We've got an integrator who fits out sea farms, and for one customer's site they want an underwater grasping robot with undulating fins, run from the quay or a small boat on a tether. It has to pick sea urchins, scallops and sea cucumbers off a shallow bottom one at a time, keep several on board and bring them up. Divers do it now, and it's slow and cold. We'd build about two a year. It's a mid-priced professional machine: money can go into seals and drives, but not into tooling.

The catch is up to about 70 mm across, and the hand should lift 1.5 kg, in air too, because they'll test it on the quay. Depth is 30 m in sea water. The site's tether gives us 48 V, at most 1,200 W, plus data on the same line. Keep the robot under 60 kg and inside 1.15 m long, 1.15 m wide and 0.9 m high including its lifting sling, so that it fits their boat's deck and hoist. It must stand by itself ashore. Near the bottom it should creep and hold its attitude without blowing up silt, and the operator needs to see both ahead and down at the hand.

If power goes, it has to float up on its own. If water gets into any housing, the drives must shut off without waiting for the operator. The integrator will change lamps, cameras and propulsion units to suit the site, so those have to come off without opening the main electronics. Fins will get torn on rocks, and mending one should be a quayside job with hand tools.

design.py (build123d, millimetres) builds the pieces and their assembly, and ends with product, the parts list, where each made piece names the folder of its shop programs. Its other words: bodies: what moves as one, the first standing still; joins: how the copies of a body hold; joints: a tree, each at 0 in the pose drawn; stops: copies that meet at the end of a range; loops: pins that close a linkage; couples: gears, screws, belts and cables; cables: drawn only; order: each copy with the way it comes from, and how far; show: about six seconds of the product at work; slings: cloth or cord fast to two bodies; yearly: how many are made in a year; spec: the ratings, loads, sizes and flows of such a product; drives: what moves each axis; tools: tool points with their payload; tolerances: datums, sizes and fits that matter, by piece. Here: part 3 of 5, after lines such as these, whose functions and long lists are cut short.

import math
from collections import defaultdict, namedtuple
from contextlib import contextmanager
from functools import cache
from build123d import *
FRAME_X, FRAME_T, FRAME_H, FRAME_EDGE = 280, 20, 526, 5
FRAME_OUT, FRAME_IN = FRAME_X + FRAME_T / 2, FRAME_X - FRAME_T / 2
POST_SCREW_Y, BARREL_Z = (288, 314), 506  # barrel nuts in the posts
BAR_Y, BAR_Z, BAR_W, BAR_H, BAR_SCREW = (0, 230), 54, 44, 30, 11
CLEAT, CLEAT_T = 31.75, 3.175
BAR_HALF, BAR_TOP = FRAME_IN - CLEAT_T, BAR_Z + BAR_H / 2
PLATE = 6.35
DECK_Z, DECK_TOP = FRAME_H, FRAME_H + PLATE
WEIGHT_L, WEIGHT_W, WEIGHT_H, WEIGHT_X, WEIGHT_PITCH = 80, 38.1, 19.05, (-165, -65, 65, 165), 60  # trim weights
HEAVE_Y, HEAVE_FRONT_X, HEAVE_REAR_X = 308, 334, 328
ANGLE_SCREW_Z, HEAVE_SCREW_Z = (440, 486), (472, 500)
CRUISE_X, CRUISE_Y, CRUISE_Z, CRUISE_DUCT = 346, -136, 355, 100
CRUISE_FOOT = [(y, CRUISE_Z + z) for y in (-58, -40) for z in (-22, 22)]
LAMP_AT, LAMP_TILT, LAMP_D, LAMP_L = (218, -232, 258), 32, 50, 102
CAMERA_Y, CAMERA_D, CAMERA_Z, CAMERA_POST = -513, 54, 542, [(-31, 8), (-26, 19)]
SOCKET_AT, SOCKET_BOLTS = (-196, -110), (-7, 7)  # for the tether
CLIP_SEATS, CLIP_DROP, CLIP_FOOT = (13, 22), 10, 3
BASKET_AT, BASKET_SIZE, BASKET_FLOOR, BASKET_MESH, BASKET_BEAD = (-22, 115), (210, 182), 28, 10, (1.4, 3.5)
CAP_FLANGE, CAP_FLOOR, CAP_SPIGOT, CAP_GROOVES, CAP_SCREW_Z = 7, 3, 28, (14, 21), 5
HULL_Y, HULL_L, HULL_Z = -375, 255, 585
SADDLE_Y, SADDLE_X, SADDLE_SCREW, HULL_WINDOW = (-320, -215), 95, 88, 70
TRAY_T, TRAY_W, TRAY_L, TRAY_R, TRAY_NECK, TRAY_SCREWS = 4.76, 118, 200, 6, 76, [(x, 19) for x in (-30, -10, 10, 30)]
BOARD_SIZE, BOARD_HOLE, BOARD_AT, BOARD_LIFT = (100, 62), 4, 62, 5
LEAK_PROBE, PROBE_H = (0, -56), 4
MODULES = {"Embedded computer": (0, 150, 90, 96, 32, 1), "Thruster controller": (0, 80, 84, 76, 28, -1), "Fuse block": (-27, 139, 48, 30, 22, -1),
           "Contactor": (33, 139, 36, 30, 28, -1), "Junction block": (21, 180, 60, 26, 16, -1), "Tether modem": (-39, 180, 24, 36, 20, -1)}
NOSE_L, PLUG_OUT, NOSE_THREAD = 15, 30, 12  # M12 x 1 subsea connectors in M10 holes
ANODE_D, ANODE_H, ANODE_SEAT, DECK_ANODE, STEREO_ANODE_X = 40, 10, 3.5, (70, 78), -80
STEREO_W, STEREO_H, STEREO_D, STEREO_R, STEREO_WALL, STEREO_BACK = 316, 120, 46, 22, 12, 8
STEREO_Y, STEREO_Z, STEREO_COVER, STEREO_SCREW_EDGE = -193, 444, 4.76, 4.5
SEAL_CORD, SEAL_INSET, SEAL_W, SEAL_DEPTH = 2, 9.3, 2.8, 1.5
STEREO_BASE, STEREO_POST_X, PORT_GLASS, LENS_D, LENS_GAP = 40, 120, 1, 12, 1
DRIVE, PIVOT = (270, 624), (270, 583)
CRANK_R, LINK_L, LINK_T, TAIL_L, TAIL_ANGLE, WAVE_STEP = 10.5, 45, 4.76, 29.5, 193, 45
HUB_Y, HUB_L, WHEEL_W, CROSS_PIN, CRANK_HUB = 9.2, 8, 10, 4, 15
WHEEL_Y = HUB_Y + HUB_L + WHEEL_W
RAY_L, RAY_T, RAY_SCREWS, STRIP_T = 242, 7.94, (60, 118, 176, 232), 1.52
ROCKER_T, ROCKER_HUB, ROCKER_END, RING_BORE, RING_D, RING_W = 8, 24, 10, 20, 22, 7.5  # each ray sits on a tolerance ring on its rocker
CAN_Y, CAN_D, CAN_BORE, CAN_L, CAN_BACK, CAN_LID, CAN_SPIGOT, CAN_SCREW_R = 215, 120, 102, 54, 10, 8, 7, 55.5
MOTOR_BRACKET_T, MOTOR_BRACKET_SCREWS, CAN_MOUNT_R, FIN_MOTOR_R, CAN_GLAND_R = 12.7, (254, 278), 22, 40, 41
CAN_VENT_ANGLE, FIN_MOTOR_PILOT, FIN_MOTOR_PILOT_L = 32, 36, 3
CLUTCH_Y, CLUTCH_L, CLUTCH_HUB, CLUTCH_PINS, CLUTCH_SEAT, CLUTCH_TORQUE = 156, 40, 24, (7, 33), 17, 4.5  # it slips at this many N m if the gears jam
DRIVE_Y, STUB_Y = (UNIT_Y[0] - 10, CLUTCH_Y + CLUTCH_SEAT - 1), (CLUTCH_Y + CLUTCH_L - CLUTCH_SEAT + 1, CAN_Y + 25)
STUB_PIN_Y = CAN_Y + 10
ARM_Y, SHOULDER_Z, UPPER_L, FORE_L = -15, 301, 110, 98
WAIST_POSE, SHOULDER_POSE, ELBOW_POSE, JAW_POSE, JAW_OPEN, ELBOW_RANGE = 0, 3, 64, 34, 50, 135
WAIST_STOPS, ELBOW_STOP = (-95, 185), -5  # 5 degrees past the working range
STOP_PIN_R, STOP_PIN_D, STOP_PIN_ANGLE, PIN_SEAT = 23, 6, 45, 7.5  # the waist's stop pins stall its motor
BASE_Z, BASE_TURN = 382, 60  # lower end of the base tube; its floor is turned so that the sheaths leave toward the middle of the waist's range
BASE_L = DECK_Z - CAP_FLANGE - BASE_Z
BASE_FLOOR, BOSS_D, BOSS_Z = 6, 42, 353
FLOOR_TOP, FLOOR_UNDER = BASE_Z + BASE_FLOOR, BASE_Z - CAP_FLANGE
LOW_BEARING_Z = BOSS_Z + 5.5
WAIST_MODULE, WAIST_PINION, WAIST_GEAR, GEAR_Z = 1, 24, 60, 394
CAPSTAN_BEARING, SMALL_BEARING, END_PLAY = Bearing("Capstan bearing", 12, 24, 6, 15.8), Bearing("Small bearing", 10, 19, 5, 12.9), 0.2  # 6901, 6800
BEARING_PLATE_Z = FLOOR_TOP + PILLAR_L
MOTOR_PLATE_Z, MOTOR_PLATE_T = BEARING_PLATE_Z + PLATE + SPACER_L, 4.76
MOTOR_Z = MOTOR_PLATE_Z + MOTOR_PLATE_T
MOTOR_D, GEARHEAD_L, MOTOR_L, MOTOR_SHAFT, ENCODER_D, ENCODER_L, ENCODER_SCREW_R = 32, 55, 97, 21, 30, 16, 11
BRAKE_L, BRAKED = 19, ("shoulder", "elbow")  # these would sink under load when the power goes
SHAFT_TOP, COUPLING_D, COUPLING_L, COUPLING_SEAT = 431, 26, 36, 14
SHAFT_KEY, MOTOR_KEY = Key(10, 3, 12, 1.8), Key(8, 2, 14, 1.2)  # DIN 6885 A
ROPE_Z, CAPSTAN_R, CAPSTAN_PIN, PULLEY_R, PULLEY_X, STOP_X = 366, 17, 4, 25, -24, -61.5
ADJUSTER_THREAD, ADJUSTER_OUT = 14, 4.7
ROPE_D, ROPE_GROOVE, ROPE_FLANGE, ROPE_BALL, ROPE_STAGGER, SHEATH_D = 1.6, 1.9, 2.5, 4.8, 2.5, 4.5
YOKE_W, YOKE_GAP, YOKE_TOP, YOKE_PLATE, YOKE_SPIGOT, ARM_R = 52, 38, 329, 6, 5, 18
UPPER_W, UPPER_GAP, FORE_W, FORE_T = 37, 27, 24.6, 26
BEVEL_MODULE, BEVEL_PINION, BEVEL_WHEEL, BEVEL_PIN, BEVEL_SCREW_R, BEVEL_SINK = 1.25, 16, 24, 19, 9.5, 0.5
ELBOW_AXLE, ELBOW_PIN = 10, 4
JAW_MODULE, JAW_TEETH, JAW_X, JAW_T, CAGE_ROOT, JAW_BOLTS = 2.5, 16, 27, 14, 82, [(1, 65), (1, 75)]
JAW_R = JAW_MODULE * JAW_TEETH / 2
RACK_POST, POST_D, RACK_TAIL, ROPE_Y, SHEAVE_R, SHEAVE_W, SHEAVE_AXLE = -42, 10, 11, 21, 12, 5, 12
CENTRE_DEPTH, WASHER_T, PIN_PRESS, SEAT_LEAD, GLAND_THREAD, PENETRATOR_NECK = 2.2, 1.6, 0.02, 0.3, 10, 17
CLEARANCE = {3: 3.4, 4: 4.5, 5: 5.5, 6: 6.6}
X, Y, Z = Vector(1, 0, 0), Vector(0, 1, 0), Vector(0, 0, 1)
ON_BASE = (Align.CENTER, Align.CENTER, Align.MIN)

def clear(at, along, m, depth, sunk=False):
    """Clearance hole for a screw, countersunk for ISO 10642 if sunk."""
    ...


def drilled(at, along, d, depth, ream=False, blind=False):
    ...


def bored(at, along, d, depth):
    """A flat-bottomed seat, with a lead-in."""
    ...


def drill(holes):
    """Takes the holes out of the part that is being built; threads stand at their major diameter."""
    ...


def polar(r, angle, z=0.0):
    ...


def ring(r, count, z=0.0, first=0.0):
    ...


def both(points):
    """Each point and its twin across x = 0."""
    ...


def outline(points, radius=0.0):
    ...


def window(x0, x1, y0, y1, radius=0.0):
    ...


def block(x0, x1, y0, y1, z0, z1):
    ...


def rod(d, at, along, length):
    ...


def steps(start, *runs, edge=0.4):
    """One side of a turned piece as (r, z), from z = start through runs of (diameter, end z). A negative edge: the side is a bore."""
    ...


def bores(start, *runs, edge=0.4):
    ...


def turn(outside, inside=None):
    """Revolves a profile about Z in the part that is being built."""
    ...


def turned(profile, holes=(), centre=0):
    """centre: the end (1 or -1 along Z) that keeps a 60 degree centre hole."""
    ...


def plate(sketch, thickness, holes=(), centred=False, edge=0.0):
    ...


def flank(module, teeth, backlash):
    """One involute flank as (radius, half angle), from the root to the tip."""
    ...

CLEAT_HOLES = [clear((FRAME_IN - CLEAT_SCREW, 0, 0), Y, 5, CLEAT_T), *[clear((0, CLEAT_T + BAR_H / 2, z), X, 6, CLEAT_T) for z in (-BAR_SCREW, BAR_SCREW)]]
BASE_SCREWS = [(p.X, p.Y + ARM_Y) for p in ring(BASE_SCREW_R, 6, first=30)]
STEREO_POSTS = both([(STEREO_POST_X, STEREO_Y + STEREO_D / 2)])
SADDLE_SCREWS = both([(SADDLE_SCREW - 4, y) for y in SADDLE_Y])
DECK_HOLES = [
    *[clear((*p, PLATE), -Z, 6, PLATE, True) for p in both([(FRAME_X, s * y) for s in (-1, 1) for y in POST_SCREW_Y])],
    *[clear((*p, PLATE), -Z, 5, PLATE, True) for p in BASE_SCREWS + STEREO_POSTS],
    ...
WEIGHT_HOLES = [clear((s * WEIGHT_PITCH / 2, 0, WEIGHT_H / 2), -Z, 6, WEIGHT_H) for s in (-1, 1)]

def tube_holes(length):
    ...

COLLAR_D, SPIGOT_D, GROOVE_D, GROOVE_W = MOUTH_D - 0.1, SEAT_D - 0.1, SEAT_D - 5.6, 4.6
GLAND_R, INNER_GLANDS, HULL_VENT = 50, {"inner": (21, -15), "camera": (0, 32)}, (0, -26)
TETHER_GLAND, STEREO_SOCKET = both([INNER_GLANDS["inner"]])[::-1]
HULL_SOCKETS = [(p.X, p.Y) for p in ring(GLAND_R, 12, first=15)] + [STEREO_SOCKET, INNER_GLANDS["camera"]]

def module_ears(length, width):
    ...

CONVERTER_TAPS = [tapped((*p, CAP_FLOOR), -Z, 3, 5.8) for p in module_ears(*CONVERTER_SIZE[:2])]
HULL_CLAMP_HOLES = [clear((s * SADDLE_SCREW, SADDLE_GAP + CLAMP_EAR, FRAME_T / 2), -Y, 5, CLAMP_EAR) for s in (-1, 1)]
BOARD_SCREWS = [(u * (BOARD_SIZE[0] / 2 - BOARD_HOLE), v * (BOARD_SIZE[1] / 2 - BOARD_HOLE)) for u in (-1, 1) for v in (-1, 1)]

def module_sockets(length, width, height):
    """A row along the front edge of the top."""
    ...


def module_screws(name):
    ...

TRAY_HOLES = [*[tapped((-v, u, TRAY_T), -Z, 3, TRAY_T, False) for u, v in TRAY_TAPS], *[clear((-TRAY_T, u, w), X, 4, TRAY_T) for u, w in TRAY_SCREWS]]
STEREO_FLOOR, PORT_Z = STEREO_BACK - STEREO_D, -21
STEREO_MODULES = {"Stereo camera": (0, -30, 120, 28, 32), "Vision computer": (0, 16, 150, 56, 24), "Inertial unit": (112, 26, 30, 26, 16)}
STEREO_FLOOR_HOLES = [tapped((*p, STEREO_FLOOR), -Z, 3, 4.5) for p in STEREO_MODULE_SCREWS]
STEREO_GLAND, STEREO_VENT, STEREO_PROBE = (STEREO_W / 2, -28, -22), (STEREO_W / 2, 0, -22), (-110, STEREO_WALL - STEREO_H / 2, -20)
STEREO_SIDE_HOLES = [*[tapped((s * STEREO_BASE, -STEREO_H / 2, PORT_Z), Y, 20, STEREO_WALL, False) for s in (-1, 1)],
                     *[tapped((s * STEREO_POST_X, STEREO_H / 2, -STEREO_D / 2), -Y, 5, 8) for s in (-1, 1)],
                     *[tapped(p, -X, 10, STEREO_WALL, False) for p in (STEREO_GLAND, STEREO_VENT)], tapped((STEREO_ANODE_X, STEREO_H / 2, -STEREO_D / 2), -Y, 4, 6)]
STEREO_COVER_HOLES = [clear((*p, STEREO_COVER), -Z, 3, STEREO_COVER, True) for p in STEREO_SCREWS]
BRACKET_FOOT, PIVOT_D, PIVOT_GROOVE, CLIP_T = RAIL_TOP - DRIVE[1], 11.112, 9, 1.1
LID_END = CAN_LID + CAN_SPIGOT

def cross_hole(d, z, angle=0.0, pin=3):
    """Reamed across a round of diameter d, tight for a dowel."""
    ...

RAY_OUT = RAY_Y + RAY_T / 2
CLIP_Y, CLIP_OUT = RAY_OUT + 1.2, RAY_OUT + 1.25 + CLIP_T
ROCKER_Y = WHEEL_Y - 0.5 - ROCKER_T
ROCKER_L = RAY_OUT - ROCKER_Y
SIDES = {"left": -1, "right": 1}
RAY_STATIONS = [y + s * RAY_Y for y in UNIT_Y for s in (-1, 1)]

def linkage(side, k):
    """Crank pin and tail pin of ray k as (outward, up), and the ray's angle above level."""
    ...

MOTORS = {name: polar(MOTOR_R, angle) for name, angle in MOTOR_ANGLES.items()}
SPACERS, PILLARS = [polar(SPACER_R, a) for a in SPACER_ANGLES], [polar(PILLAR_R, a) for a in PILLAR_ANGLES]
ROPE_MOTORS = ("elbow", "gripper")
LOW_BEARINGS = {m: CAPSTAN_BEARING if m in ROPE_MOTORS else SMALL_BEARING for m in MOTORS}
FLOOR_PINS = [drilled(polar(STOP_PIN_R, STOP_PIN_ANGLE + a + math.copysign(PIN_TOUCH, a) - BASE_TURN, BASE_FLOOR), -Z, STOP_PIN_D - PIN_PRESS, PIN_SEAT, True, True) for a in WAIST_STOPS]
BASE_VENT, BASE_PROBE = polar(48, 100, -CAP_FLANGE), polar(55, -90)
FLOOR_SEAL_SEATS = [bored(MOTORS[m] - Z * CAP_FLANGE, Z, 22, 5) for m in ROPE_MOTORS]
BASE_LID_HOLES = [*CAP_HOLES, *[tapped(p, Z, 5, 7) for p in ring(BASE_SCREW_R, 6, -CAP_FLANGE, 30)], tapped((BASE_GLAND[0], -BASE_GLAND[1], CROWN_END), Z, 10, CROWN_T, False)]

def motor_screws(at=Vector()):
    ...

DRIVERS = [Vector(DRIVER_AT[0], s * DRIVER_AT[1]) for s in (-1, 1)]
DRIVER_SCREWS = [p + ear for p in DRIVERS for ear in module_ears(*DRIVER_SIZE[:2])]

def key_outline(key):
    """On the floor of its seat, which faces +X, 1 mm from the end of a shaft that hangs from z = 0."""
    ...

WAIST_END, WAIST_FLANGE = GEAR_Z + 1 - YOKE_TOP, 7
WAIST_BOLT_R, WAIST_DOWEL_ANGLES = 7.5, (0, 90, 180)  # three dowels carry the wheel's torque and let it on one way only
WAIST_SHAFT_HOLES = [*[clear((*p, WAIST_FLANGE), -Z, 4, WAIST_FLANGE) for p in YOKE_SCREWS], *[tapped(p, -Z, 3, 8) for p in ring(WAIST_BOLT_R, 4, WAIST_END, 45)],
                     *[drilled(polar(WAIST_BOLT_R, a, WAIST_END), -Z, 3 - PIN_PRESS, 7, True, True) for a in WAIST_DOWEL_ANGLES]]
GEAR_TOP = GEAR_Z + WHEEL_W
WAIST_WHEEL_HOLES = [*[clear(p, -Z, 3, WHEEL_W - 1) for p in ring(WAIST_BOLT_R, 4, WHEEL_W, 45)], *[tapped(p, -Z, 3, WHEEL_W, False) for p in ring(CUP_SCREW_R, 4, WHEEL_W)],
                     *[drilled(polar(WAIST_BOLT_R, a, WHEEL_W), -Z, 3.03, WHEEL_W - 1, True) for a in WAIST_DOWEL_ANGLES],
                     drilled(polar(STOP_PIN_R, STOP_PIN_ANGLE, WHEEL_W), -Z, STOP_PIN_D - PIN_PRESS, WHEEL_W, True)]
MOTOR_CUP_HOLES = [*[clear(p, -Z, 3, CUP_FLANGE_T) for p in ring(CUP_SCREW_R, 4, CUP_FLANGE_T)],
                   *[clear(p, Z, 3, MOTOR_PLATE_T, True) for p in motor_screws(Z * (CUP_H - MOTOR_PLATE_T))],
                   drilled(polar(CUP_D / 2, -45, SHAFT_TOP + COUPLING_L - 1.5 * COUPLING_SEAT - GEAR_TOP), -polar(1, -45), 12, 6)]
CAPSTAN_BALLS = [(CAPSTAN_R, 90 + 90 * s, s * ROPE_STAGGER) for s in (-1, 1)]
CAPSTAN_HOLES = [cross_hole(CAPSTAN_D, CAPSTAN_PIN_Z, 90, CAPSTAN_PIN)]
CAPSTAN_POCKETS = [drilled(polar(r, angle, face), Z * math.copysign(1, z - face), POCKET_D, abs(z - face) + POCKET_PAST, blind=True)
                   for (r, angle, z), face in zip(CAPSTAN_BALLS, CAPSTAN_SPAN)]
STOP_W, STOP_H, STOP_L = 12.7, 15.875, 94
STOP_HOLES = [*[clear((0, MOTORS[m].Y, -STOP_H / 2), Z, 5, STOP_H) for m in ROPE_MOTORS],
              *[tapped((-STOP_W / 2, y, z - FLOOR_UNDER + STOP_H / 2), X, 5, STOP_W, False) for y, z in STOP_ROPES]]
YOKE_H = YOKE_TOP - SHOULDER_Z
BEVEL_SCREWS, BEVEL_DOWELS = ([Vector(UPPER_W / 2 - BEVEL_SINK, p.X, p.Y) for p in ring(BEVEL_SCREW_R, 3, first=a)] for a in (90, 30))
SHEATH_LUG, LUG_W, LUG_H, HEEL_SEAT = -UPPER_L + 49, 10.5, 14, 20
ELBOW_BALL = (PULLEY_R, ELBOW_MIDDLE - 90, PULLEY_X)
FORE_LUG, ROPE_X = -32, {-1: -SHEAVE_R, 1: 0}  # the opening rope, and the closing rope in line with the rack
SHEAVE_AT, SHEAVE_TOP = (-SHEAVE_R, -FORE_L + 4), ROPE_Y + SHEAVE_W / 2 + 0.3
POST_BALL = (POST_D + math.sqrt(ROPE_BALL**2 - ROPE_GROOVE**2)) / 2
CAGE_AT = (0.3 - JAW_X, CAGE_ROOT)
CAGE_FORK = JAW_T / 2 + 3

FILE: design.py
def make_cable_clip():
    """Two 5 mm cables snap into it; its screw stands on the Z axis."""
    near, far = CLIP_SEATS[0] - 6, CLIP_SEATS[1] + 6
    with BuildPart() as piece:
        with BuildSketch(Plane.XZ):
            add(outline([(-5, 0), (far, 0), (far, CLIP_DROP + 3.5), (near, CLIP_DROP + 3.5), (near, CLIP_FOOT), (-5, CLIP_FOOT)]))
            with Locations([(x, CLIP_DROP) for x in CLIP_SEATS]):
                Circle(2.5, mode=Mode.SUBTRACT)
                Rectangle(4, 5, align=(Align.CENTER, Align.MIN), mode=Mode.SUBTRACT)
        extrude(amount=5, both=True)
        drill([clear((0, 0, CLIP_FOOT), -Z, 4, CLIP_FOOT)])
    return piece.part


def make_sleeve(bore, d, length, flange=0.0):
    """A bush, spacer, washer or bearing ring on z = 0; a flange of 1 mm lies under it."""
    outside = [(flange / 2, -1), (flange / 2, 0)] * bool(flange) + [(d / 2, 0), (d / 2, length)]
    return turned((outside, [(bore / 2, outside[0][1]), (bore / 2, length)]))


def make_bearing_ring(bearing, inner):
    return make_sleeve(bearing.bore, bearing.ring, bearing.width) if inner else make_sleeve(bearing.ring + 0.5, bearing.d, bearing.width)


def make_tolerance_ring():
    """A strip of spring steel whose waves are squeezed between journal and hub; it is drawn 0.04 into each."""
    return make_sleeve(RING_BORE - 0.08, RING_D + 0.08, RING_W)


def make_lip_seal(shaft, d, width):
    """Its lip is drawn 0.15 into the shaft."""
    return turned(([(d / 2, 0), (d / 2, width)], [(shaft / 2 + 0.6, 0), (shaft / 2 - 0.15, 0.5 * width), (shaft / 2 - 0.15, 0.7 * width), (shaft / 2 + 0.6, width)]))


def make_dowel(d, length):
    return turned((steps(0, (d, length), edge=d / 10),))


def make_o_ring(bore, cord):
    with BuildPart() as piece:
        Torus((bore + cord) / 2, cord / 2)
    return piece.part


def make_e_clip():
    with BuildPart() as piece:
        Cylinder(9.2, CLIP_T, align=ON_BASE)
        add([rod(PIVOT_GROOVE, (0, 0, 0), Z, CLIP_T), block(0, 10, -3.8, 3.8, 0, CLIP_T)], mode=Mode.SUBTRACT)
    return piece.part


def make_barrel_nut():
    with BuildPart() as piece:
        Cylinder(5, 16)
        drill([drilled((0, 5, 0), -Y, 6, 10)])
    return piece.part


def make_shoulder_screw(d, shoulder, m, thread, head, high):
    """The shoulder stands on z = 0."""
    with BuildPart() as piece:
        turn(steps(-thread, (m, 0), (d - 0.05, shoulder), (head, shoulder + high), edge=0.1))
        with BuildSketch(Plane.XY.offset(shoulder + high)):
            RegularPolygon(m * 0.33, 6, major_radius=False)
        extrude(amount=-2.5, mode=Mode.SUBTRACT)
    return piece.part


def bulkhead(thread, *runs):
    """An M10 neck, a hexagon that holds an O-ring, and what stands on it."""
    with BuildSketch() as hexagon:
        RegularPolygon(8, 6, major_radius=False)
    return [Solid.extrude(hexagon.face(), Z * 6), turned((steps(-thread, (10, 0), *runs),)).solid()]


def make_vent_plug():
    with BuildPart() as piece:
        add(bulkhead(GLAND_THREAD, (13, 8)))
    return piece.part


def make_penetrator():
    """Potted round the tether's lead. It stands still in a plain hole while its nut is tightened."""
    with BuildPart() as piece:
        add(bulkhead(PENETRATOR_NECK, (13, 16)))
        add([rod(6.6, (0, 0, -PENETRATOR_NECK), Z, PENETRATOR_NECK + 16), rod(8.4, (0, 0, 6), Z, 10)], mode=Mode.SUBTRACT)
    return piece.part


def make_bulkhead_socket():
    """Screwed in by its hexagon while its pigtail is still loose; water-tight with its plug off."""
    with BuildPart() as piece:
        add(bulkhead(GLAND_THREAD, (NOSE_THREAD, NOSE_L)))
        add([rod(6.4, (0, 0, -GLAND_THREAD), Z, GLAND_THREAD), rod(8, (0, 0, NOSE_L), -Z, 5) - block(-1, 1, 3, 5, 0, NOSE_L)], mode=Mode.SUBTRACT)
    return piece.part


def make_cable_plug():
    """Moulded on its cable and keyed; only its sleeve turns."""
    return turned((steps(6.5, (15, 21), (11, PLUG_OUT)), bores(6.5, (NOSE_THREAD, NOSE_L), (0, PLUG_OUT - 8), (6.4, PLUG_OUT), edge=0.1)))


def make_anode():
    return turned((steps(0, (ANODE_D, ANODE_H), edge=1), bores(0, (CLEARANCE[4], ANODE_SEAT), (9, ANODE_H), edge=0.1)))


def make_camera_port():
    return turned((steps(-10, (20, 0), (30, 5)), bores(-10, (14, PORT_GLASS), (0, PORT_GLASS + 3), (18, 5))))


def make_rope_ball():
    with BuildPart() as piece:
        Sphere(ROPE_BALL / 2)
        Cylinder(ROPE_D / 2, ROPE_BALL, mode=Mode.SUBTRACT)
    return piece.part


def make_adjuster(thread):
    """M5 barrel adjuster that seats a rope's sheath."""
    return turned((steps(-thread, (5, 0), (8, 4), (6.5, 14), edge=0.3), bores(-thread, (ROPE_D + 0.6, 6), (SHEATH_D + 0.2, 14), edge=0.1)))


def make_module(length, width, height):
    """A bought electronic unit with mounting ears, cooling ribs and a row of sockets."""
    with BuildPart() as piece:
        extrude([Pos(x, y) * window(-6 if x > 0 else -4, 4 if x > 0 else 6, -6, 6, 1) for x, y in module_ears(length, width)], 3, dir=Z)
        extrude(window(-length / 2, length / 2, -width / 2, width / 2, 2), height, dir=Z)
        add([block(x - 1, x + 1, 10 - width / 2, width / 2, height - 4, height) for x in range(6 - length // 2, length // 2 - 4, 6)], mode=Mode.SUBTRACT)
        add([Pos(p) * block(-4.5, 4.5, -3, 3, 0, 5) for p in module_sockets(length, width, height)], mode=Mode.SUBTRACT)
        drill([clear((*p, 3), -Z, 3, 3) for p in module_ears(length, width)])
    return piece.part


LENS_SEATS = [Vector(s * STEREO_BASE, -STEREO_MODULES["Stereo camera"][3] / 2, PORT_Z - STEREO_FLOOR) for s in (-1, 1)]
LENS_L, LENS_THREAD = STEREO_H / 2 + PORT_GLASS - LENS_GAP + STEREO_MODULES["Stereo camera"][1] + LENS_SEATS[0].Y, 4


def make_stereo_camera():
    with BuildPart() as piece:
        add(make_module(*STEREO_MODULES["Stereo camera"][2:]))
        add([rod(16, p, Y, LENS_THREAD + 2) for p in LENS_SEATS])
        drill([drilled(p, Y, LENS_D, LENS_THREAD) for p in LENS_SEATS])
    return piece.part


def make_camera_lens():
    """S-mount, M12 x 0.5. It is screwed in through the port's hole and ends just behind the glass: 80 degrees of view in water."""
    return turned((steps(-LENS_THREAD, (LENS_D, LENS_L), edge=0.3), bores(-LENS_THREAD, (0, LENS_L - 1), (9, LENS_L), edge=0.1)))


ENCODER_SCREWS, ENCODER_SEAT = ring(ENCODER_SCREW_R, 2), 12


def make_arm_motor():
    """Gearhead and motor; the face lies on z = 0 and the shaft points down."""
    profile = steps(-2, (15.96, 0), (MOTOR_D, GEARHEAD_L), (ENCODER_D, MOTOR_L)), bores(-2, (MOTOR_KEY.shaft + 0.1, 8), (0, MOTOR_L), edge=0.05)
    return turned(profile, [*[drilled(p, Z, 3, 6) for p in motor_screws()], *[drilled(p + Z * MOTOR_L, -Z, 3, 6) for p in ENCODER_SCREWS]])


def make_arm_motor_shaft():
    """With its key."""
    with BuildPart() as piece:
        turn(steps(-MOTOR_SHAFT, (MOTOR_KEY.shaft - 0.02, 8), edge=SEAT_LEAD))
        extrude(Pos(0, 0, MOTOR_KEY.length + 2 - MOTOR_SHAFT) * key_outline(MOTOR_KEY), MOTOR_KEY.w, dir=X)
    return piece.part


def make_motor_brake():
    """Sits between motor and encoder, whose long screws hold it."""
    return turned((steps(0, (ENCODER_D, BRAKE_L)),), [clear(p, Z, 3, BRAKE_L) for p in ENCODER_SCREWS])


def make_absolute_encoder():
    """Reads the rear end of the motor's shaft, and counts its turns with the power off; its keyed socket lies on top."""
    with BuildPart() as piece:
        turn(steps(0, (ENCODER_D, ENCODER_L)))
        add([block(-3, 3, -5, 5, ENCODER_L - 4, ENCODER_L), *[rod(6, p + Z * ENCODER_SEAT, Z, ENCODER_L) for p in ENCODER_SCREWS]], mode=Mode.SUBTRACT)
        drill([clear(p, Z, 3, ENCODER_SEAT) for p in ENCODER_SCREWS])
    return piece.part


def make_key():
    with BuildSketch() as sketch:
        SlotOverall(SHAFT_KEY.length, SHAFT_KEY.w)
    return plate(sketch.sketch, SHAFT_KEY.w)


def make_oldham_coupling():
    """Two slit hubs, each with a keyway and a clamp screw, and the floating disc between them."""
    r, deep = COUPLING_D / 2, COUPLING_SEAT + 0.5
    with BuildPart() as piece:
        turn(steps(0, (COUPLING_D, deep), (COUPLING_D - 2, COUPLING_L - deep), (COUPLING_D, COUPLING_L)))
        for key, end in ((SHAFT_KEY, Plane.XY), (MOTOR_KEY, Plane((0, 0, COUPLING_L), x_dir=X, z_dir=-Z))):
            clamp = Vector(4.5 - r, 0, deep / 2)
            drill([bored(end.origin, end.z_dir, key.shaft, deep)])
            add([end * block(0, key.shaft / 2 - key.sunk + key.w + 0.2, -key.w / 2, key.w / 2, 0, deep), end * block(-r, 0, -0.5, 0.5, 0, deep - 1),
                 end * rod(6, clamp + Y * 5, Y, r)], mode=Mode.SUBTRACT)
            add([end * rod(3, clamp - Y, Y, 2), end * rod(5.5, clamp + Y * 4, Y, 2.5)])
    return piece.part


def make_fin_motor():
    """Its spigot centres it in the can's lid."""
    start = 0.5 - FIN_MOTOR_PILOT_L
    profile = steps(start, (FIN_MOTOR_PILOT - 0.02, 0), (88, 4), (68, 34)), bores(start, (22.1, 14), (0, 34), edge=0.1)
    return turned(profile, [clear(p, Z, 3, 4) for p in ring(FIN_MOTOR_R, 4, first=45)])


def make_fin_motor_hub():
    end = STUB_Y[1] - CAN_Y - LID_END
    return turned((steps(-9, (22, 14)), bores(-9, (12, end), (0, 14))), [cross_hole(22, STUB_PIN_Y - CAN_Y - LID_END)])


CLUTCH_HOLES = [cross_hole(CLUTCH_HUB, z) for z in CLUTCH_PINS]


def make_slip_coupling():
    """A friction clutch and an Oldham coupling in one; its hubs are drilled for the cross pins."""
    return turned((steps(0, (CLUTCH_HUB, 13), (32, CLUTCH_L - 13), (CLUTCH_HUB, CLUTCH_L)), bores(0, (12, CLUTCH_SEAT), (0, CLUTCH_L - CLUTCH_SEAT), (10, CLUTCH_L))), CLUTCH_HOLES)

def bevel_gear(teeth, mate, back, hub, bore, holes):
    """A straight bevel gear with its apex at the origin, its back toward +Z and a tooth on +X."""
    m, cone = BEVEL_MODULE, math.atan2(teeth, mate)
    along, out = Vector(math.sin(cone), 0, math.cos(cone)), Vector(math.cos(cone), 0, -math.sin(cone))
    distance, virtual, inner = m * math.hypot(teeth, mate) / 2, teeth / math.cos(cone), 0.68
    side = [polar(r, a) for r, a in flank(m, virtual, 0.15)]
    side[0] -= X * 0.3
    tooth = [along * distance + out * (p.X - m * virtual / 2) + Y * p.Y * s for s, run in ((-1, side), (1, side[::-1])) for p in run]
    tooth = Solid.make_loft([Wire.make_polygon([p * f for p in tooth]) for f in (1, inner)], ruled=True)
    root = along * distance - out * 1.25 * m
    with BuildPart() as piece:
        outside = [(root.X * inner, root.Z * inner), (root.X, root.Z), (hub / 2, root.Z + 0.6), (hub / 2, back)]
        turn(outside, [(bore / 2, outside[0][1]), (bore / 2, back)])
        add([Rot(0, 0, 360 * k / teeth) * tooth for k in range(teeth)])
        drill(holes)
    return piece.part


def make_bevel_pinion():
    return bevel_gear(BEVEL_PINION, BEVEL_WHEEL, YOKE_H - YOKE_SPIGOT - 1.1, 16, 8, [cross_hole(16, BEVEL_PIN)])


BEVEL_TAPS, BEVEL_TAP_L = ring(BEVEL_SCREW_R, 3, UPPER_GAP / 2), 4.2


def make_bevel_wheel():
    return bevel_gear(BEVEL_WHEEL, BEVEL_PINION, UPPER_GAP / 2, 26, 10,
                      [*[drilled(p, -Z, 3, BEVEL_TAP_L) for p in BEVEL_TAPS], *[drilled(p, -Z, 3 - PIN_PRESS, 3.5) for p in ring(BEVEL_SCREW_R, 3, UPPER_GAP / 2, 60)]])


# Thrusters: the duct opens toward +Z from z = 0, the motor lies behind it, and the foot points to +X.
Thruster = namedtuple("Thruster", "duct long body length blades foot")
CRUISE = Thruster(CRUISE_DUCT, 66, 60, 165, 4, CRUISE_X - FRAME_OUT - PLATE)
FRONT_HEAVE = Thruster(72, 38, 42, 62, 3, HEAVE_FRONT_X - FRAME_OUT - PLATE)
REAR_HEAVE = Thruster(60, 28, 32, 64, 3, HEAVE_REAR_X - FRAME_OUT - PLATE)
HEAVE_Z = {FRONT_HEAVE: 522, REAR_HEAVE: 526}


def thruster_taps(t):
    if t is CRUISE:
        return [Vector(t.foot, z - CRUISE_Z, CRUISE_Y + t.long - y) for y, z in CRUISE_FOOT]
    return [Vector(t.foot, 0, z - HEAVE_Z[t]) for z in HEAVE_SCREW_Z]


def make_thruster(t):
    r, b = t.duct / 2, t.body / 2
    with BuildPart() as piece:
        turn([(r - 1.5, 0), (r, 3), (r, 0.5 * t.long), (r - 1.5, t.long - 1), (r - 2.5, t.long)], [(r - 3, 0), (r - 5, 5), (r - 5, t.long - 4), (r - 4, t.long)])
        motor = [(0.5 * b, -t.length), (0.9 * b, 4 - t.length), (b, 9 - t.length), (b, -0.7 * t.length), (b - 1, -0.69 * t.length), (b - 1, -0.3 * t.length),
                 (b + 2, -0.28 * t.length), (b + 2, -0.1 * t.length), (0.8 * b, 0), (0.5 * b, 0.3 * t.long)]
        turn(motor, [(0, -t.length), (0, 0.3 * t.long - 8), (3.05, 0.3 * t.long - 8), (3.05, 0.3 * t.long)])
        strut = Plane.XZ * outline([(0.4 * b, -0.25 * t.length), (b, -0.25 * t.length), (r - 2, 2), (r - 2, 8), (0.4 * b, 3)])
        extrude([Rot(0, 0, a) * strut for a in (45, 135, 225, 315)], 1.5, both=True)
        taps = thruster_taps(t)
        if t is REAR_HEAVE:
            add([rod(11, p, -X, t.foot - 0.6 * b) for p in taps])
        else:
            wide = max(p.Y for p in taps) + 7
            add(block(0.6 * b, t.foot, -wide, wide, min(p.Z for p in taps) - 7, max(p.Z for p in taps) + 7))
        if t is FRONT_HEAVE:
            drill([drilled((taps[0] + taps[1]) / 2, -X, 9, 4)])
        drill([drilled(p, -X, 4, 9) for p in taps])
    return piece.part


def make_propeller(t, hand):
    tip, hub, z = t.duct / 2 - 6.2, 0.2 * t.body, 0.62 * t.long
    def blade_section(radius):
        angle = math.degrees(math.atan2(0.8 * t.duct, 2 * math.pi * radius))
        chord = min(1.05 * radius + 4, 0.5 * t.long / math.sin(math.radians(angle)))
        x = math.sqrt(max(radius**2 - (chord * math.cos(math.radians(angle)) / 2) ** 2, 1))
        return Pos(x, 0, z) * Rot(hand * angle, 0, 0) * Wire.make_polygon([(0, -chord / 2, 0), (0, 0, -0.9), (0, chord / 2, 0), (0, 0, 0.9)])

    blade = Solid.make_loft([blade_section(hub * 0.8 + (tip - hub * 0.8) * f) for f in (0, 0.5, 1)])
    with BuildPart() as piece:
        turn([(3, 0.3 * t.long - 8), (3, 0.3 * t.long + 0.5), (hub, 0.3 * t.long + 0.5), (hub, 0.86 * t.long), (0.5 * hub, 0.97 * t.long), (0.2 * hub, t.long)])
        add([Rot(0, 0, 360 * k / t.blades) * blade for k in range(t.blades)])
    return piece.part


def make_lamp():
    """Shines along +Z."""
    half, r = LAMP_L / 2, LAMP_D / 2
    return turned(([(5, -half - 14), (6.5, -half - 7), (6.5, -half), (r - 2, -half), (r, 2 - half), (r, half - 1.5), (r - 1.5, half)],
                   [(0, -half - 14), (0, half - 3), (r - 5, half - 3), (r - 4, half)]))


def make_nose_camera():
    r = CAMERA_D / 2
    with BuildPart() as piece:
        turn([(r - 3, 0), (r, 3), (r, 50), (r - 5, 56), (r - 6, 56), (r - 6, 73), (r - 8, 75)])
        add(rod(14, (0, -r - 2, 44), Y, 3.5), mode=Mode.SUBTRACT)
    return piece.part


def make_depth_sensor():
    """Hangs under the lifting plate by its M10 neck."""
    return turned((steps(-15, (32, -5), (44, 0), (10, 16), (8, 24)),))


def make_leak_probe():
    return plate(window(-4, 4, -4, 4, 1), PROBE_H)


def make_hex_spacer(length):
    """M4, a stud below and a tapped hole above."""
    with BuildPart() as piece:
        with BuildSketch():
            RegularPolygon(3.5, 6, major_radius=False)
        extrude(amount=length)
        add(rod(4, (0, 0, 0), -Z, 5))
        drill([drilled((0, 0, length), -Z, 4, 9)])
    return piece.part


def make_tether_socket():
    return turned((steps(-86, (22, -70), (26, 0)), bores(-86, (14, -74), (0, 0), edge=0.1)), [drilled((0, y, 0), -Z, 4, 8) for y in SOCKET_BOLTS])


# ================================================================ assembly: every copy is placed in the order in which it is fitted
# Screws are A4 stainless. Each that ends in metal and has no lock nut is set with medium thread lock.
PLACES, BODIES, JOINS, ORDER = defaultdict(list), {"frame": []}, [], [[]]
JOINTS, STOPS, COUPLES, LOOPS, SLINGS, DRIVES, SOCKETS = [], [], [], [], [], [], []


def at(origin, z=Z, x=None):
    return Plane(origin, z_dir=z, x_dir=x).location


def point(place, *p):
    return (place * Pos(*p)).position


def heading(place, way):
    return point(place, way) - place.position


def numbers(vector):
    return [round(v, 4) for v in vector]


def place_copy(piece, where, body):
    PLACES[piece].append(where)
    BODIES.setdefault(body, []).append(name := f"{piece}-{len(PLACES[piece])}")
    return name


def put(piece, *places, way=Z, travel=40, body="frame", join=None, mate=None):
    """Fits copies of a piece, each from its own side "way". join: (copy, kind). mate: (piece, body, place on the copy), the moving part of a bought unit."""
    names, together = [], defaultdict(list)
    for where in places:
        names.append(place_copy(piece, where, body))
        together[tuple(numbers(heading(where, way)))] += [names[-1], *([place_copy(mate[0], where * mate[2], mate[1])] if mate else [])]
        if join:
            JOINS.append([names[-1], *join])
    ORDER[-1] += [{"put": copies, "from": list(side), "travel": travel} for side, copies in together.items()]
    return names[0] if len(names) == 1 else names


@contextmanager
def aside(name, way, travel):
    """What is put inside is built on the bench, and fitted as one."""
    ORDER.append([])
    yield
    bench = ORDER.pop()
    bench[0] = {"put": bench[0]["put"]}
    ORDER[-1] += [{"group": name, "steps": bench}, {"put": [f"@{name}"], "from": numbers(way), "travel": travel}]


SCREW_KINDS = {"Cap screw": "ISO4762", "Button screw": "ISO7380", "Sunk screw": "ISO10642", "Set screw": "ISO4026", "Tapping screw": "TAPPING"}


def screw(name, frame, holes, over=0.0, body="frame"):
    """A screw down each hole, with its head this far before the hole's mouth."""
    places = [frame * at(h.at - h.along * over, -h.along) for h in holes]
    return put(name, *places, travel=float(name.rpartition("x")[2]) + 2, body=body)


def spots(points, along):
    return [drilled(p, along, 0, 0) for p in points]


def washed(name, frame, holes, over=0.0, washers=("Large washer M6", "Spring washer M6")):
    """Screws with washers, where the head would sink into HDPE."""
    for k, washer in enumerate(washers):
        put(washer, *[frame * at(h.at - h.along * (over + k * WASHER_T), -h.along) for h in holes], travel=10)
    screw(name, frame, holes, over + len(washers) * WASHER_T)


def pin(length, frame, hole, hub, body, beyond=2):
    return put(f"Dowel {round(hole.d)}x{length}", frame * at(hole.at + hole.along * (hole.depth + length) / 2, -hole.along), travel=length + beyond, body=body, join=(hub, "press"))


def hinge(name, on, moves, frame, axis=Z, **more):
    JOINTS.append({"name": name, "type": "hinge", "on": on, "moves": moves, "at": numbers(frame.position), "axis": numbers(heading(frame, axis)), **more})


def couple(follows, drive, ratio, *between):
    COUPLES.append({"follows": follows, "drive": drive, "ratio": ratio, "between": list(between)})


def drive(joint, fixed, moving, rated, peak, speed, brake=False):
    DRIVES.append({"joint": joint, "by": [fixed, moving], "rated": rated, "peak": peak, "speed": speed, "brake": brake})


def last(piece):
    return f"{piece}-{len(PLACES[piece])}"


def meshed(angle, line, teeth, mate):
    """Where a tooth of the mate stands, if the wheel has one at this angle and the mate lies along the line."""
    return line + 180 - (angle - line) * teeth / mate + 180 / mate


def o_rings(cap):
    for z in CAP_GROOVES:
        put("Cap O-ring", cap * Pos(0, 0, z + GROOVE_W / 2), travel=20)


def connectors(*places):
    put("Bulkhead socket", *places, travel=GLAND_THREAD + 2)
    SOCKETS.extend(places)


def anode(place):
    """Its screw, in a bare thread, bonds it to the piece and to all that is screwed to that piece."""
    put("Zinc anode", place, travel=12)
    put("Cap screw M4x8", place * Pos(0, 0, ANODE_SEAT), travel=20)


WORLD, DECK, ON_DECK = Location(), Pos(0, 0, DECK_Z), Pos(0, 0, DECK_TOP)
FRAMES = {s: at((s * FRAME_X - FRAME_T / 2, 0, 0), X, Y) for s in (-1, 1)}


def fit_frame():
    put("Side frame", FRAMES[-1])
    for y in BAR_Y:
        with aside(f"crossbar at {y}", X, 40):
            bar = Pos(0, y, BAR_Z)
            put("Crossbar", bar)
            for s in (-1, 1):
                put("Cleat", cleat := at((s * FRAME_IN, y, BAR_TOP + CLEAT_T), -Y * s, -X * s), way=-Y)
                screw("Cap screw M5x16", cleat, CLEAT_HOLES[:1])
            if y == BAR_Y[-1]:
                for x in WEIGHT_X:
                    put("Trim weight", weight := bar * at((x, 0, -(BAR_H + WEIGHT_H) / 2), -Z, X))
                    screw("Cap screw M6x35", weight, WEIGHT_HOLES)
    put("Side frame", FRAMES[1])
    for s in (-1, 1):
        washed("Cap screw M6x40", WORLD, spots([(s * FRAME_OUT, y + d, BAR_Z) for y in BAR_Y for d in (-BAR_SCREW, BAR_SCREW)], -X * s), washers=["Washer M6"])
        put("Barrel nut", *[FRAMES[s] * Pos(e * y, BARREL_Z, FRAME_T / 2) for e in (-1, 1) for y in POST_SCREW_Y], way=Z * s)
    put("Basket", Pos(*BASKET_AT, BASKET_FLOOR), travel=50)
    screw("Cap screw M5x16", WORLD, spots([(BASKET_AT[0], y, BAR_TOP + 4) for y in BAR_Y], -Z))
    put("Deck", DECK)
    screw("Sunk screw M6x35", DECK, DECK_HOLES[:8])
    for p in both([DECK_ANODE]):
        anode(DECK * at(p, -Z))


BASE = Pos(0, ARM_Y, BASE_Z)
WORKS = Pos(0, ARM_Y, 0) * Rot(0, 0, BASE_TURN)
FLOOR = WORKS * Pos(0, 0, BASE_Z)
WAIST = Pos(0, ARM_Y, 0) * Rot(0, 0, WAIST_POSE)
YOKE = WAIST * Pos(0, 0, SHOULDER_Z)
UPPER = YOKE * Rot(-SHOULDER_POSE, 0, 0)
FORE = UPPER * Pos(0, 0, -UPPER_L) * Rot(-ELBOW_POSE, 0, 0)
PALM = FORE * at((0, 0, -FORE_L), Y, X)
RACK = PALM * Pos(0, JAW_R * math.radians(JAW_POSE), 0)


def arm_motor(name, face, spin, on="frame"):
    """The case with its encoder, and the shaft, which is turned by spin on a hinge of its own."""
    case = put("Arm motor", face, body=on, mate=("Arm motor shaft", f"{name} motor", Rot(0, 0, spin)))
    screw("Sunk screw M3x10", face, spots(motor_screws(-Z * MOTOR_PLATE_T), Z), body=on)
    braked = name in BRAKED
    if braked:
        put("Motor brake", face * Pos(0, 0, MOTOR_L), travel=10, body=on)
    put("Absolute encoder", rear := face * Pos(0, 0, MOTOR_L + BRAKE_L * braked), travel=10, body=on)
    screw("Cap screw M3x35" if braked else "Cap screw M3x16", rear, spots(ENCODER_SCREWS, -Z), ENCODER_SEAT, body=on)
    hinge(f"{name} motor", on, f"{name} motor", face)
    drive(name, case, last("Arm motor shaft"), *ARM_RATINGS[name], braked)


def fit_coupling(name, shaft, end):
    """Key and coupling on the upper end of a shaft."""
    body, key = f"{name} motor", SHAFT_KEY
    put("Key", end * at((key.shaft / 2 - key.sunk, 0, -1 - key.length / 2), X, Z), travel=4, body=body, join=(shaft, "press"))
    put("Oldham coupling", end * Pos(0, 0, -COUPLING_SEAT), travel=COUPLING_SEAT + 2, body=body, join=(shaft, "clamp"))


def fit_bearing(bearing, place, housing, name):
    put(f"{bearing.name} outer", place, travel=10, join=(housing, "press"), mate=(f"{bearing.name} inner", f"{name} motor", WORLD))


# Rated and peak torque at the joint, and its speed. Each gearhead gives 8 N m (12 at peak) and 175 deg/s; the drivers limit it to 10 N m.
# A rope's pull falls by exp(-mu x turn) in its PTFE-lined sheath: mu is 0.10 new and 0.15 worn, and in the worst pose the elbow's sheaths
# turn through 340 degrees and the gripper's through 385. With 0.5 N m for seal, bearings and pretension, the rated 4.5 N m of the elbow
# takes 6.0 N m at its gearhead (8.0 worn) and its peak 7.9; the gripper's rated 3.5 takes 6.3 (8.7 worn) and its peak 8.0.
# The rope is 1.6 mm 7 x 19 in 316 and breaks at 1.6 kN: 5 times its pull at the elbow's rating, and 2.7 times that at the drivers' limit.
ARM_RATINGS = {"waist": (5, 10, 70), "shoulder": (6.5, 9, 70), "elbow": (4.5, 6, 70), "gripper": (3.5, 4.5, 50)}


def rope_ball(frame, r, angle, z, body, way=X, travel=5):
    put("Rope ball", frame * at(polar(r, angle, z), polar(1, angle + 90), polar(1, angle)), way=way, travel=travel, body=body)


def fit_waist(floor):
    pins = put("Dowel 6x12", *[FLOOR * Pos(h.at - Z * PIN_SEAT) for h in FLOOR_PINS], travel=10, join=(floor, "press"))
    for z, way in ((LOW_BEARING_Z, -Z), (FLOOR_TOP - 7, Z)):
        put("Waist bearing outer", WAIST * Pos(0, 0, z), way=way, join=(floor, "press"), mate=("Waist bearing inner", "waist", WORLD))
        if way == -Z:
            put("Bearing spacer", WAIST * Pos(0, 0, z + 7), body="waist")
    put("Waist seal", Pos(0, ARM_Y, BOSS_Z), way=-Z, join=(floor, "press"))
    with aside("waist shaft", -Z, 70):
        shaft = put("Waist shaft", top := WAIST * Pos(0, 0, YOKE_TOP), body="waist")
        for piece, z, way in (("Shaft seal 8", 6 - YOKE_SPIGOT, -Z), ("Flanged bronze bush 8x14x6", -YOKE_SPIGOT, -Z), ("Bush 8x10x10", WAIST_END - 10, Z)):
            put(piece, top * Pos(0, 0, z), way=way, body="waist", join=(shaft, "press"))
        put("Dowel 3x12", *[top * Pos(polar(WAIST_BOLT_R, a, WAIST_END - 6)) for a in WAIST_DOWEL_ANGLES], body="waist", join=(shaft, "press"))
        put("Yoke", YOKE, way=-Z, body="waist")
        screw("Cap screw M4x12", top, WAIST_SHAFT_HOLES[:4], body="waist")
    with aside("waist wheel", Z, 40):  # the wheel lies with its flat top on the anvil while its stop pin is pressed in
        gear = put("Waist wheel", wheel := WAIST * Pos(0, 0, GEAR_Z), body="waist")
        dog = put("Dowel 6x14", wheel * Pos(polar(STOP_PIN_R, STOP_PIN_ANGLE, WHEEL_W - 15)), way=-Z, travel=16, body="waist", join=(gear, "press"))
    screw("Cap screw M3x16", wheel, WAIST_WHEEL_HOLES[:4], body="waist")
    hinge("waist", "frame", "waist", YOKE, range=[a - WAIST_POSE for a in WAIST_STOPS])  # one way it turns to face aft, over the basket
    STOPS.extend({"joint": "waist", "at": a - WAIST_POSE, "between": [dog, name]} for a, name in zip(WAIST_STOPS, pins))


def fit_shoulder_drive():
    ratio = BEVEL_WHEEL / BEVEL_PINION
    spin = SHOULDER_POSE * ratio - 180 / BEVEL_PINION
    shaft = put("Shoulder shaft", end := WAIST * Pos(0, 0, SHAFT_TOP) * Rot(0, 0, spin), travel=100, body="shoulder motor")
    pinion = put("Bevel pinion", place := YOKE * Rot(0, 0, spin - 90), way=-Z, body="shoulder motor")
    pin(16, place, cross_hole(16, BEVEL_PIN), pinion, "shoulder motor")
    fit_coupling("shoulder", shaft, end)
    with aside("shoulder motor", Z, 60):
        put("Motor cup", cup := WAIST * Pos(0, 0, GEAR_TOP), body="waist")
        arm_motor("shoulder", WAIST * Pos(0, 0, MOTOR_Z), spin, "waist")
    JOINS.append([last("Oldham coupling"), last("Arm motor shaft"), "clamp"])
    screw("Cap screw M3x12", cup, MOTOR_CUP_HOLES[:4], body="waist")
    couple("shoulder motor", "shoulder", ratio, pinion, "Bevel wheel-1")


def fit_side_drives():
    """The three that stand round the waist: their shafts and bearing plate, then the couplings, then the motors on their plate."""
    spins = {m: 90 if m in ROPE_MOTORS else meshed(WAIST_POSE - BASE_TURN, 0, WAIST_GEAR, WAIST_PINION) for m in MOTORS}
    ends = {m: WORKS * Pos(p + Z * SHAFT_TOP) * Rot(0, 0, spins[m]) for m, p in MOTORS.items()}
    shafts = {m: put("Capstan shaft" if m in ROPE_MOTORS else "Waist pinion", end, travel=50, body=f"{m} motor") for m, end in ends.items()}
    put("Pillar", *[WORKS * Pos(p + Z * FLOOR_TOP) for p in PILLARS], travel=10)
    with aside("bearing plate", Z, 190):
        housing = put("Bearing plate", bridge := WORKS * at((0, 0, BEARING_PLATE_Z + PLATE), -Z, X))
        for m, p in MOTORS.items():
            fit_bearing(SMALL_BEARING, WORKS * at(p + Z * (BEARING_PLATE_Z + SMALL_BEARING.width), -Z), housing, m)
    screw("Cap screw M4x35", bridge, spots(PILLARS, Z))
    put("Hex spacer", *[bridge * at(p, -Z) for p in SPACERS], travel=10)
    for m in MOTORS:
        fit_coupling(m, shafts[m], ends[m])
    with aside("motor plate", Z, 150):
        put("Motor plate", deck := WORKS * Pos(0, 0, MOTOR_PLATE_Z))
        for (m, p), k in zip(MOTORS.items(), range(2, 5)):
            arm_motor(m, deck * Pos(p + Z * MOTOR_PLATE_T), spins[m])
            JOINS.append([f"Oldham coupling-{k}", last("Arm motor shaft"), "clamp"])
        put("Arm driver", *[deck * Pos(p + Z * MOTOR_PLATE_T) for p in DRIVERS])
        screw("Cap screw M3x8", deck, spots([p + Z * (MOTOR_PLATE_T + 3) for p in DRIVER_SCREWS], -Z))
    screw("Cap screw M4x12", deck, spots([p + Z * MOTOR_PLATE_T for p in SPACERS], -Z))
    couple("waist motor", "waist", -WAIST_GEAR / WAIST_PINION, shafts["waist"], "Waist wheel-1")
    for m in ROPE_MOTORS:
        with aside(f"{m} capstan", -Z, 22):
            capstan = put("Capstan", place := ends[m] * Pos(0, 0, ROPE_Z - SHAFT_TOP), body=f"{m} motor")
            for ball, pocket, way in zip(CAPSTAN_BALLS, CAPSTAN_POCKETS, (Y, -Y)):
                rope_ball(place, *ball, f"{m} motor", way, round(pocket.depth + ROPE_BALL))
        pin(32, place, CAPSTAN_HOLES[0], capstan, f"{m} motor", 6)


def fit_arm_base():
    with aside("arm base", -Z, 110):
        floor = put("Base floor", FLOOR)
        o_rings(FLOOR)
        for m, bearing in LOW_BEARINGS.items():
            fit_bearing(bearing, FLOOR * Pos(MOTORS[m] + Z * (BASE_FLOOR - bearing.width)), floor, m)
        put("Shaft seal 12", *[FLOOR * Pos(h.at) for h in FLOOR_SEAL_SEATS], way=-Z, join=(floor, "press"))
        put("Leak probe", FLOOR * Pos(BASE_PROBE + Z * BASE_FLOOR), join=(floor, "glue"))
        fit_waist(floor)
        fit_shoulder_drive()
        fit_side_drives()
        put("Sheath stop", stop := WORKS * Pos(STOP_X, 0, FLOOR_UNDER - STOP_H / 2), way=-Z)
        screw("Button screw M5x25", stop, STOP_HOLES[:2])
        for k, h in enumerate(STOP_HOLES[2:], 1):
            with aside(f"adjuster {k}", heading(WORKS, -X), 20):
                put("Adjuster", stop * at(h.at - X * ADJUSTER_OUT, -X))
                put("Thin nut M5", stop * at(h.at, -X, Y), way=-Z, travel=15)
        put("Base tube", BASE, travel=220)
        with aside("base lid", Z, 110):
            put("Base lid", lid := BASE * at((0, 0, BASE_L), -Z, X))
            o_rings(lid)
            connectors(lid * at(BASE_LID_HOLES[-1].at, -Z))
        screw("Button screw M4x8", BASE, tube_holes(BASE_L))
        put("Vent plug", FLOOR * at(BASE_VENT, -Z), travel=GLAND_THREAD + 2)
    screw("Sunk screw M5x12", ON_DECK, spots(BASE_SCREWS, -Z))


def fit_arm():
    w, gap = UPPER_W / 2, UPPER_GAP / 2
    with aside("upper arm", heading(UPPER, -Z), 50):
        arm = put("Upper arm", UPPER, body="upper arm")
        put("Bronze bush 8x10x5", UPPER * at((-gap, 0, 0), -X), body="upper arm", join=(arm, "glue"))
        put("Flanged bronze bush 10x12x5", *[UPPER * at((s * gap, 0, -UPPER_L), X * s) for s in (-1, 1)], way=-Z, travel=8, body="upper arm", join=(arm, "glue"))
        wheel = put("Bevel wheel", UPPER * at((0, 0, 0), X, Z), way=X, body="upper arm")
        put("Bronze bush 8x10x10", UPPER * at((w - 10, 0, 0), X), travel=12, body="upper arm", join=(wheel, "press"))
        put("Dowel 3x8", *[UPPER * at(p - X * 8, X) for p in BEVEL_DOWELS], travel=10, body="upper arm", join=(wheel, "press"))
        screw("Sunk screw M3x8", UPPER, spots(BEVEL_SCREWS, -X), body="upper arm")
        put("Link adjuster", *[UPPER * Pos(PULLEY_X, s * PULLEY_R, SHEATH_LUG) for s in (-1, 1)], travel=LUG_H, body="upper arm")
    put("Thrust washer", UPPER * at((w, 0, 0), X, Y), way=-X, travel=30, body="waist")  # takes the bevel wheel's thrust, and sets its backlash
    put("Shoulder bolt", YOKE * at((YOKE_GAP / 2, 0, 0), -X), travel=55, body="waist")
    hinge("shoulder", "waist", "upper arm", UPPER, -X, range=[-90 - SHOULDER_POSE, 90 - SHOULDER_POSE])
    with aside("forearm", heading(FORE, -Z), 50):
        forearm = put("Forearm", FORE, body="forearm")
        rack = put("Rack", RACK, way=Y, travel=60, body="rack")
        put("Rope post", post := RACK * Pos(0, RACK_POST, 0), body="rack", join=(rack, "glue"))
        for s in (-1, 1):
            put("Rope ball", post * at((0, s * POST_BALL, ROPE_Y), Y, Z), way=X, travel=5, body="rack")
        put("Link adjuster", *[FORE * Pos(x, ROPE_Y, FORE_LUG) for x in ROPE_X.values()], travel=LUG_H, body="forearm")
        put("Sheave", sheave := FORE * at((SHEAVE_AT[0], ROPE_Y, SHEAVE_AT[1]), Y, X), travel=10, body="sheave")
        put("Sheave washer", cap := sheave * Pos(0, 0, SHEAVE_TOP - ROPE_Y), travel=10, body="forearm")
        put("Tapping screw 4.2x16", cap * Pos(0, 0, 1), travel=18, body="forearm")
        for body, joint, turn_over in (("right jaw", "gripper", 0), ("left jaw", "left jaw", 180)):
            pivot = PALM * Rot(0, turn_over, 0) * Pos(JAW_X, 0, 0)
            with aside(body, heading(pivot, X), 40):
                put("Jaw lever", jaw := pivot * Rot(0, 0, -JAW_POSE), body=body)
                put("Jaw cage", jaw * Pos(*CAGE_AT), way=Y, body=body)
                screw("Cap screw M3x25", jaw, spots([(*p, CAGE_FORK) for p in JAW_BOLTS], -Z), body=body)
                put("Lock nut M3", *[jaw * at((*p, -CAGE_FORK), -Z) for p in JAW_BOLTS], travel=8, body=body)
            hinge(joint, "forearm", body, pivot, -Z, range=[-JAW_POSE, JAW_OPEN - JAW_POSE])
        put("Dowel 5x28", *[PALM * at((s * JAW_X, 0, FORE_T / 2 - 1), -Z) for s in (-1, 1)], body="forearm", join=(forearm, "glue"))
    pulley = put("Elbow pulley", axle := FORE * at((0, 0, 0), X, Y), way=-Z, travel=45, body="forearm")
    pin(24, axle, cross_hole(FORE_T, 0, pin=ELBOW_PIN), pulley, "forearm", 16)
    rope_ball(axle, *ELBOW_BALL, "forearm")
    hinge("sheave", "forearm", "sheave", sheave)
    hinge("elbow", "upper arm", "forearm", FORE, -X, range=[ELBOW_STOP - ELBOW_POSE, ELBOW_RANGE - ELBOW_POSE])
    STOPS.append({"joint": "elbow", "at": ELBOW_STOP - ELBOW_POSE, "between": [forearm, arm]})
    per_degree = JAW_R * math.pi / 180
    JOINTS.append({"name": "rack", "type": "slide", "on": "forearm", "moves": "rack", "at": numbers(RACK.position), "axis": numbers(heading(RACK, Y)),
                   "range": [-JAW_POSE * per_degree, (JAW_OPEN - JAW_POSE) * per_degree]})
    couple("rack", "gripper", per_degree, rack, "Jaw lever-1")
    couple("left jaw", "rack", 1 / per_degree, "Jaw lever-2", rack)
    # Each rope's first ball is hooked into its capstan's upper keyhole on the bench. The ropes are threaded once the arm stands; their other balls
    # are swaged on, the last is hooked into the lower keyhole, and the adjusters are tensioned and locked.
    COUPLES.append({"follows": "elbow motor", "drive": "elbow", "ratio": PULLEY_R / CAPSTAN_R, "cable": True})
    COUPLES.append({"follows": "sheave", "drive": "rack", "ratio": 180 / math.pi / SHEAVE_R, "cable": True})
    COUPLES.append({"follows": "gripper motor", "drive": "rack", "ratio": 180 / math.pi / CAPSTAN_R, "cable": True})


HULL = at((0, HULL_Y, HULL_Z), Y, -X)
TRAY = at((0, HULL_Y + CAP_FLOOR, HULL_Z), Z, -Y)
ON_TRAY = Pos(0, HULL_Y + CAP_FLOOR, HULL_Z + TRAY_T)


def fit_hull():
    saddles = [at((0, y + FRAME_T / 2, HULL_Z), -Y, X) for y in SADDLE_Y]
    put("Hull saddle", *saddles, way=Y, travel=60)
    screw("Cap screw M5x20", DECK, spots(SADDLE_SCREWS, Z))
    with aside("hull", Z, 120):
        front = put("Front cap", HULL)
        put("Leak probe", HULL * Pos(*LEAK_PROBE, CAP_FLOOR), join=(front, "glue"))
        o_rings(HULL)
        put("Penetrator", HULL * at((*TETHER_GLAND, -CAP_FLANGE), -Z), travel=PENETRATOR_NECK + 2)
        put("Thin nut M10", HULL * Pos(*TETHER_GLAND, CAP_FLOOR), travel=12)
        connectors(*[HULL * at((*p, -CAP_FLANGE), -Z) for p in HULL_SOCKETS])
        put("Tray", TRAY, way=-X)
        screw("Cap screw M4x10", TRAY, TRAY_HOLES[-len(TRAY_SCREWS):])
        board = ON_TRAY * Pos(0, BOARD_AT, BOARD_LIFT)
        put("Board spacer", *[board * Pos(*p, -BOARD_LIFT) for p in BOARD_SCREWS])
        put("Supervisor board", board)
        screw("Cap screw M3x10", board, spots([(*p, 1.6) for p in BOARD_SCREWS], -Z))
        for name, (across, along, *_, side) in MODULES.items():
            z = min(side, 0) * TRAY_T
            put(name, ON_TRAY * at((across, along, z), Z * side, X * side))
            screw("Cap screw M3x6", ON_TRAY, spots([(*p, z + 3 * side) for p in module_screws(name)], -Z * side))
        tube = put("Hull tube", HULL, travel=HULL_L)
        with aside("rear cap", Y, 40):
            put("Rear cap", cap := HULL * at((0, 0, HULL_L), -Z, X))
            o_rings(cap)
            put("Converter", cap * Pos(0, 0, CAP_FLOOR) * Rot(0, 0, 180))
            screw("Cap screw M3x8", cap, CONVERTER_TAPS, 3)
            anode(cap * at((0, 0, -CAP_FLANGE), -Z))
        screw("Button screw M4x8", HULL, tube_holes(HULL_L))
        put("Vent plug", HULL * at((*HULL_VENT, -CAP_FLANGE), -Z), travel=GLAND_THREAD + 2)
    for saddle in saddles:
        put("Hull clamp", saddle, way=Y, travel=90, join=(tube, "clamp"))
        screw("Cap screw M5x30", saddle, HULL_CLAMP_HOLES)


STEREO = at((0, STEREO_Y, STEREO_Z), -Y, X)

def fit_stereo():
    with aside("stereo housing", -Y, 60):
        housing = put("Stereo housing", STEREO)
        connectors(STEREO * at(STEREO_GLAND, X))
        put("Leak probe", STEREO * at(STEREO_PROBE, Y), travel=10, join=(housing, "glue"))
        for name, (x, y, *_) in STEREO_MODULES.items():
            put(name, STEREO * Pos(x, y, STEREO_FLOOR))
        screw("Cap screw M3x6", STEREO, STEREO_FLOOR_HOLES, 3)
        put("Camera lens", *[PLACES["Stereo camera"][0] * at(p, -Y) for p in LENS_SEATS])
        put("Camera port", *[STEREO * at(h.at, -Y) for h in STEREO_SIDE_HOLES[:2]])
        put("Stereo O-ring", STEREO * Pos(0, 0, -SEAL_DEPTH / 2), travel=10)
        put("Stereo cover", STEREO)
        screw("Sunk screw M3x12", STEREO, STEREO_COVER_HOLES)
        put("Vent plug", STEREO * at(STEREO_VENT, X))
        anode(STEREO * at(STEREO_SIDE_HOLES[-1].at, Y))
    ORDER[-1][-1].update({"from": [0, 0, -1], "travel": 10})
    put("Stereo post", *[DECK * at(p, -Z, X) for p in STEREO_POSTS], way=-Y)
    screw("Sunk screw M5x35", ON_DECK, spots(STEREO_POSTS, -Z))


def fin_at(side, spot, y, angle, facing=1):
    """On an axis along y through the spot (outward, up), with X at this angle from +x toward +z."""
    x = polar(1, angle)
    return at((SIDES[side] * spot[0], y, spot[1]), Y * facing, (x.X, 0, x.Y))


def upright(side, spot, y, angle=0.0):
    """X outward, raised by the angle, and Y up."""
    return fin_at(side, spot, y, 90 + SIDES[side] * (angle - 90), -SIDES[side])


def ray_place(side, k):
    return upright(side, PIVOT, RAY_STATIONS[k], linkage(side, k)[2])


def fit_ray(side, k, y, facing, crank):
    link, ray, (crank_pin, tail, angle) = f"{side} link {k + 1}", f"{side} ray {k + 1}", linkage(side, k)
    lean = 90 + SIDES[side] * (math.degrees(math.atan2(*tuple(tail - crank_pin)[1::-1])) - 90)
    arm = fin_at(side, PIVOT, y + facing * ROCKER_Y, 90 + SIDES[side] * (angle + TAIL_ANGLE - 90), facing)
    with aside(ray, Y * facing, 50):
        rocker = put("Rocker", arm, body=ray)
        put("Ray bush", fin_at(side, PIVOT, y, 0, facing), way=-Z, body=ray, join=(rocker, "press"))
        put("Dowel 6x14", arm * Pos(TAIL_L, 0, 0), body=ray, join=(rocker, "press"))
        spring = put("Tolerance ring", arm * Pos(0, 0, ROCKER_L - RAY_T), travel=10, body=ray, join=(rocker, "press"))
        put("Fin ray", ray_place(side, k), way=Z * facing * -SIDES[side], travel=10, body=ray, join=(spring, "press"))
    put("Link", eye := fin_at(side, tuple(crank_pin), y + facing * (WHEEL_Y + 2.5), lean, facing), body=link)
    put("Crank pin", eye * Pos(0, 0, -2.5), travel=12, body=crank)
    put("Pivot washer", fin_at(side, PIVOT, y + facing * (RAY_OUT + 0.1), 0, facing), travel=10)
    put("E-clip", fin_at(side, PIVOT, y + facing * (CLIP_Y + 0.02), -90, facing), way=-X, travel=10)
    hinge(link, crank, link, eye, Z * facing)
    hinge(ray, "frame", ray, ray_place(side, k), range=[-23 - angle, 22 - angle])
    LOOPS.append({"between": [link, ray], "at": numbers(point(eye, LINK_L, 0, 0)), "axis": [0, 1, 0]})
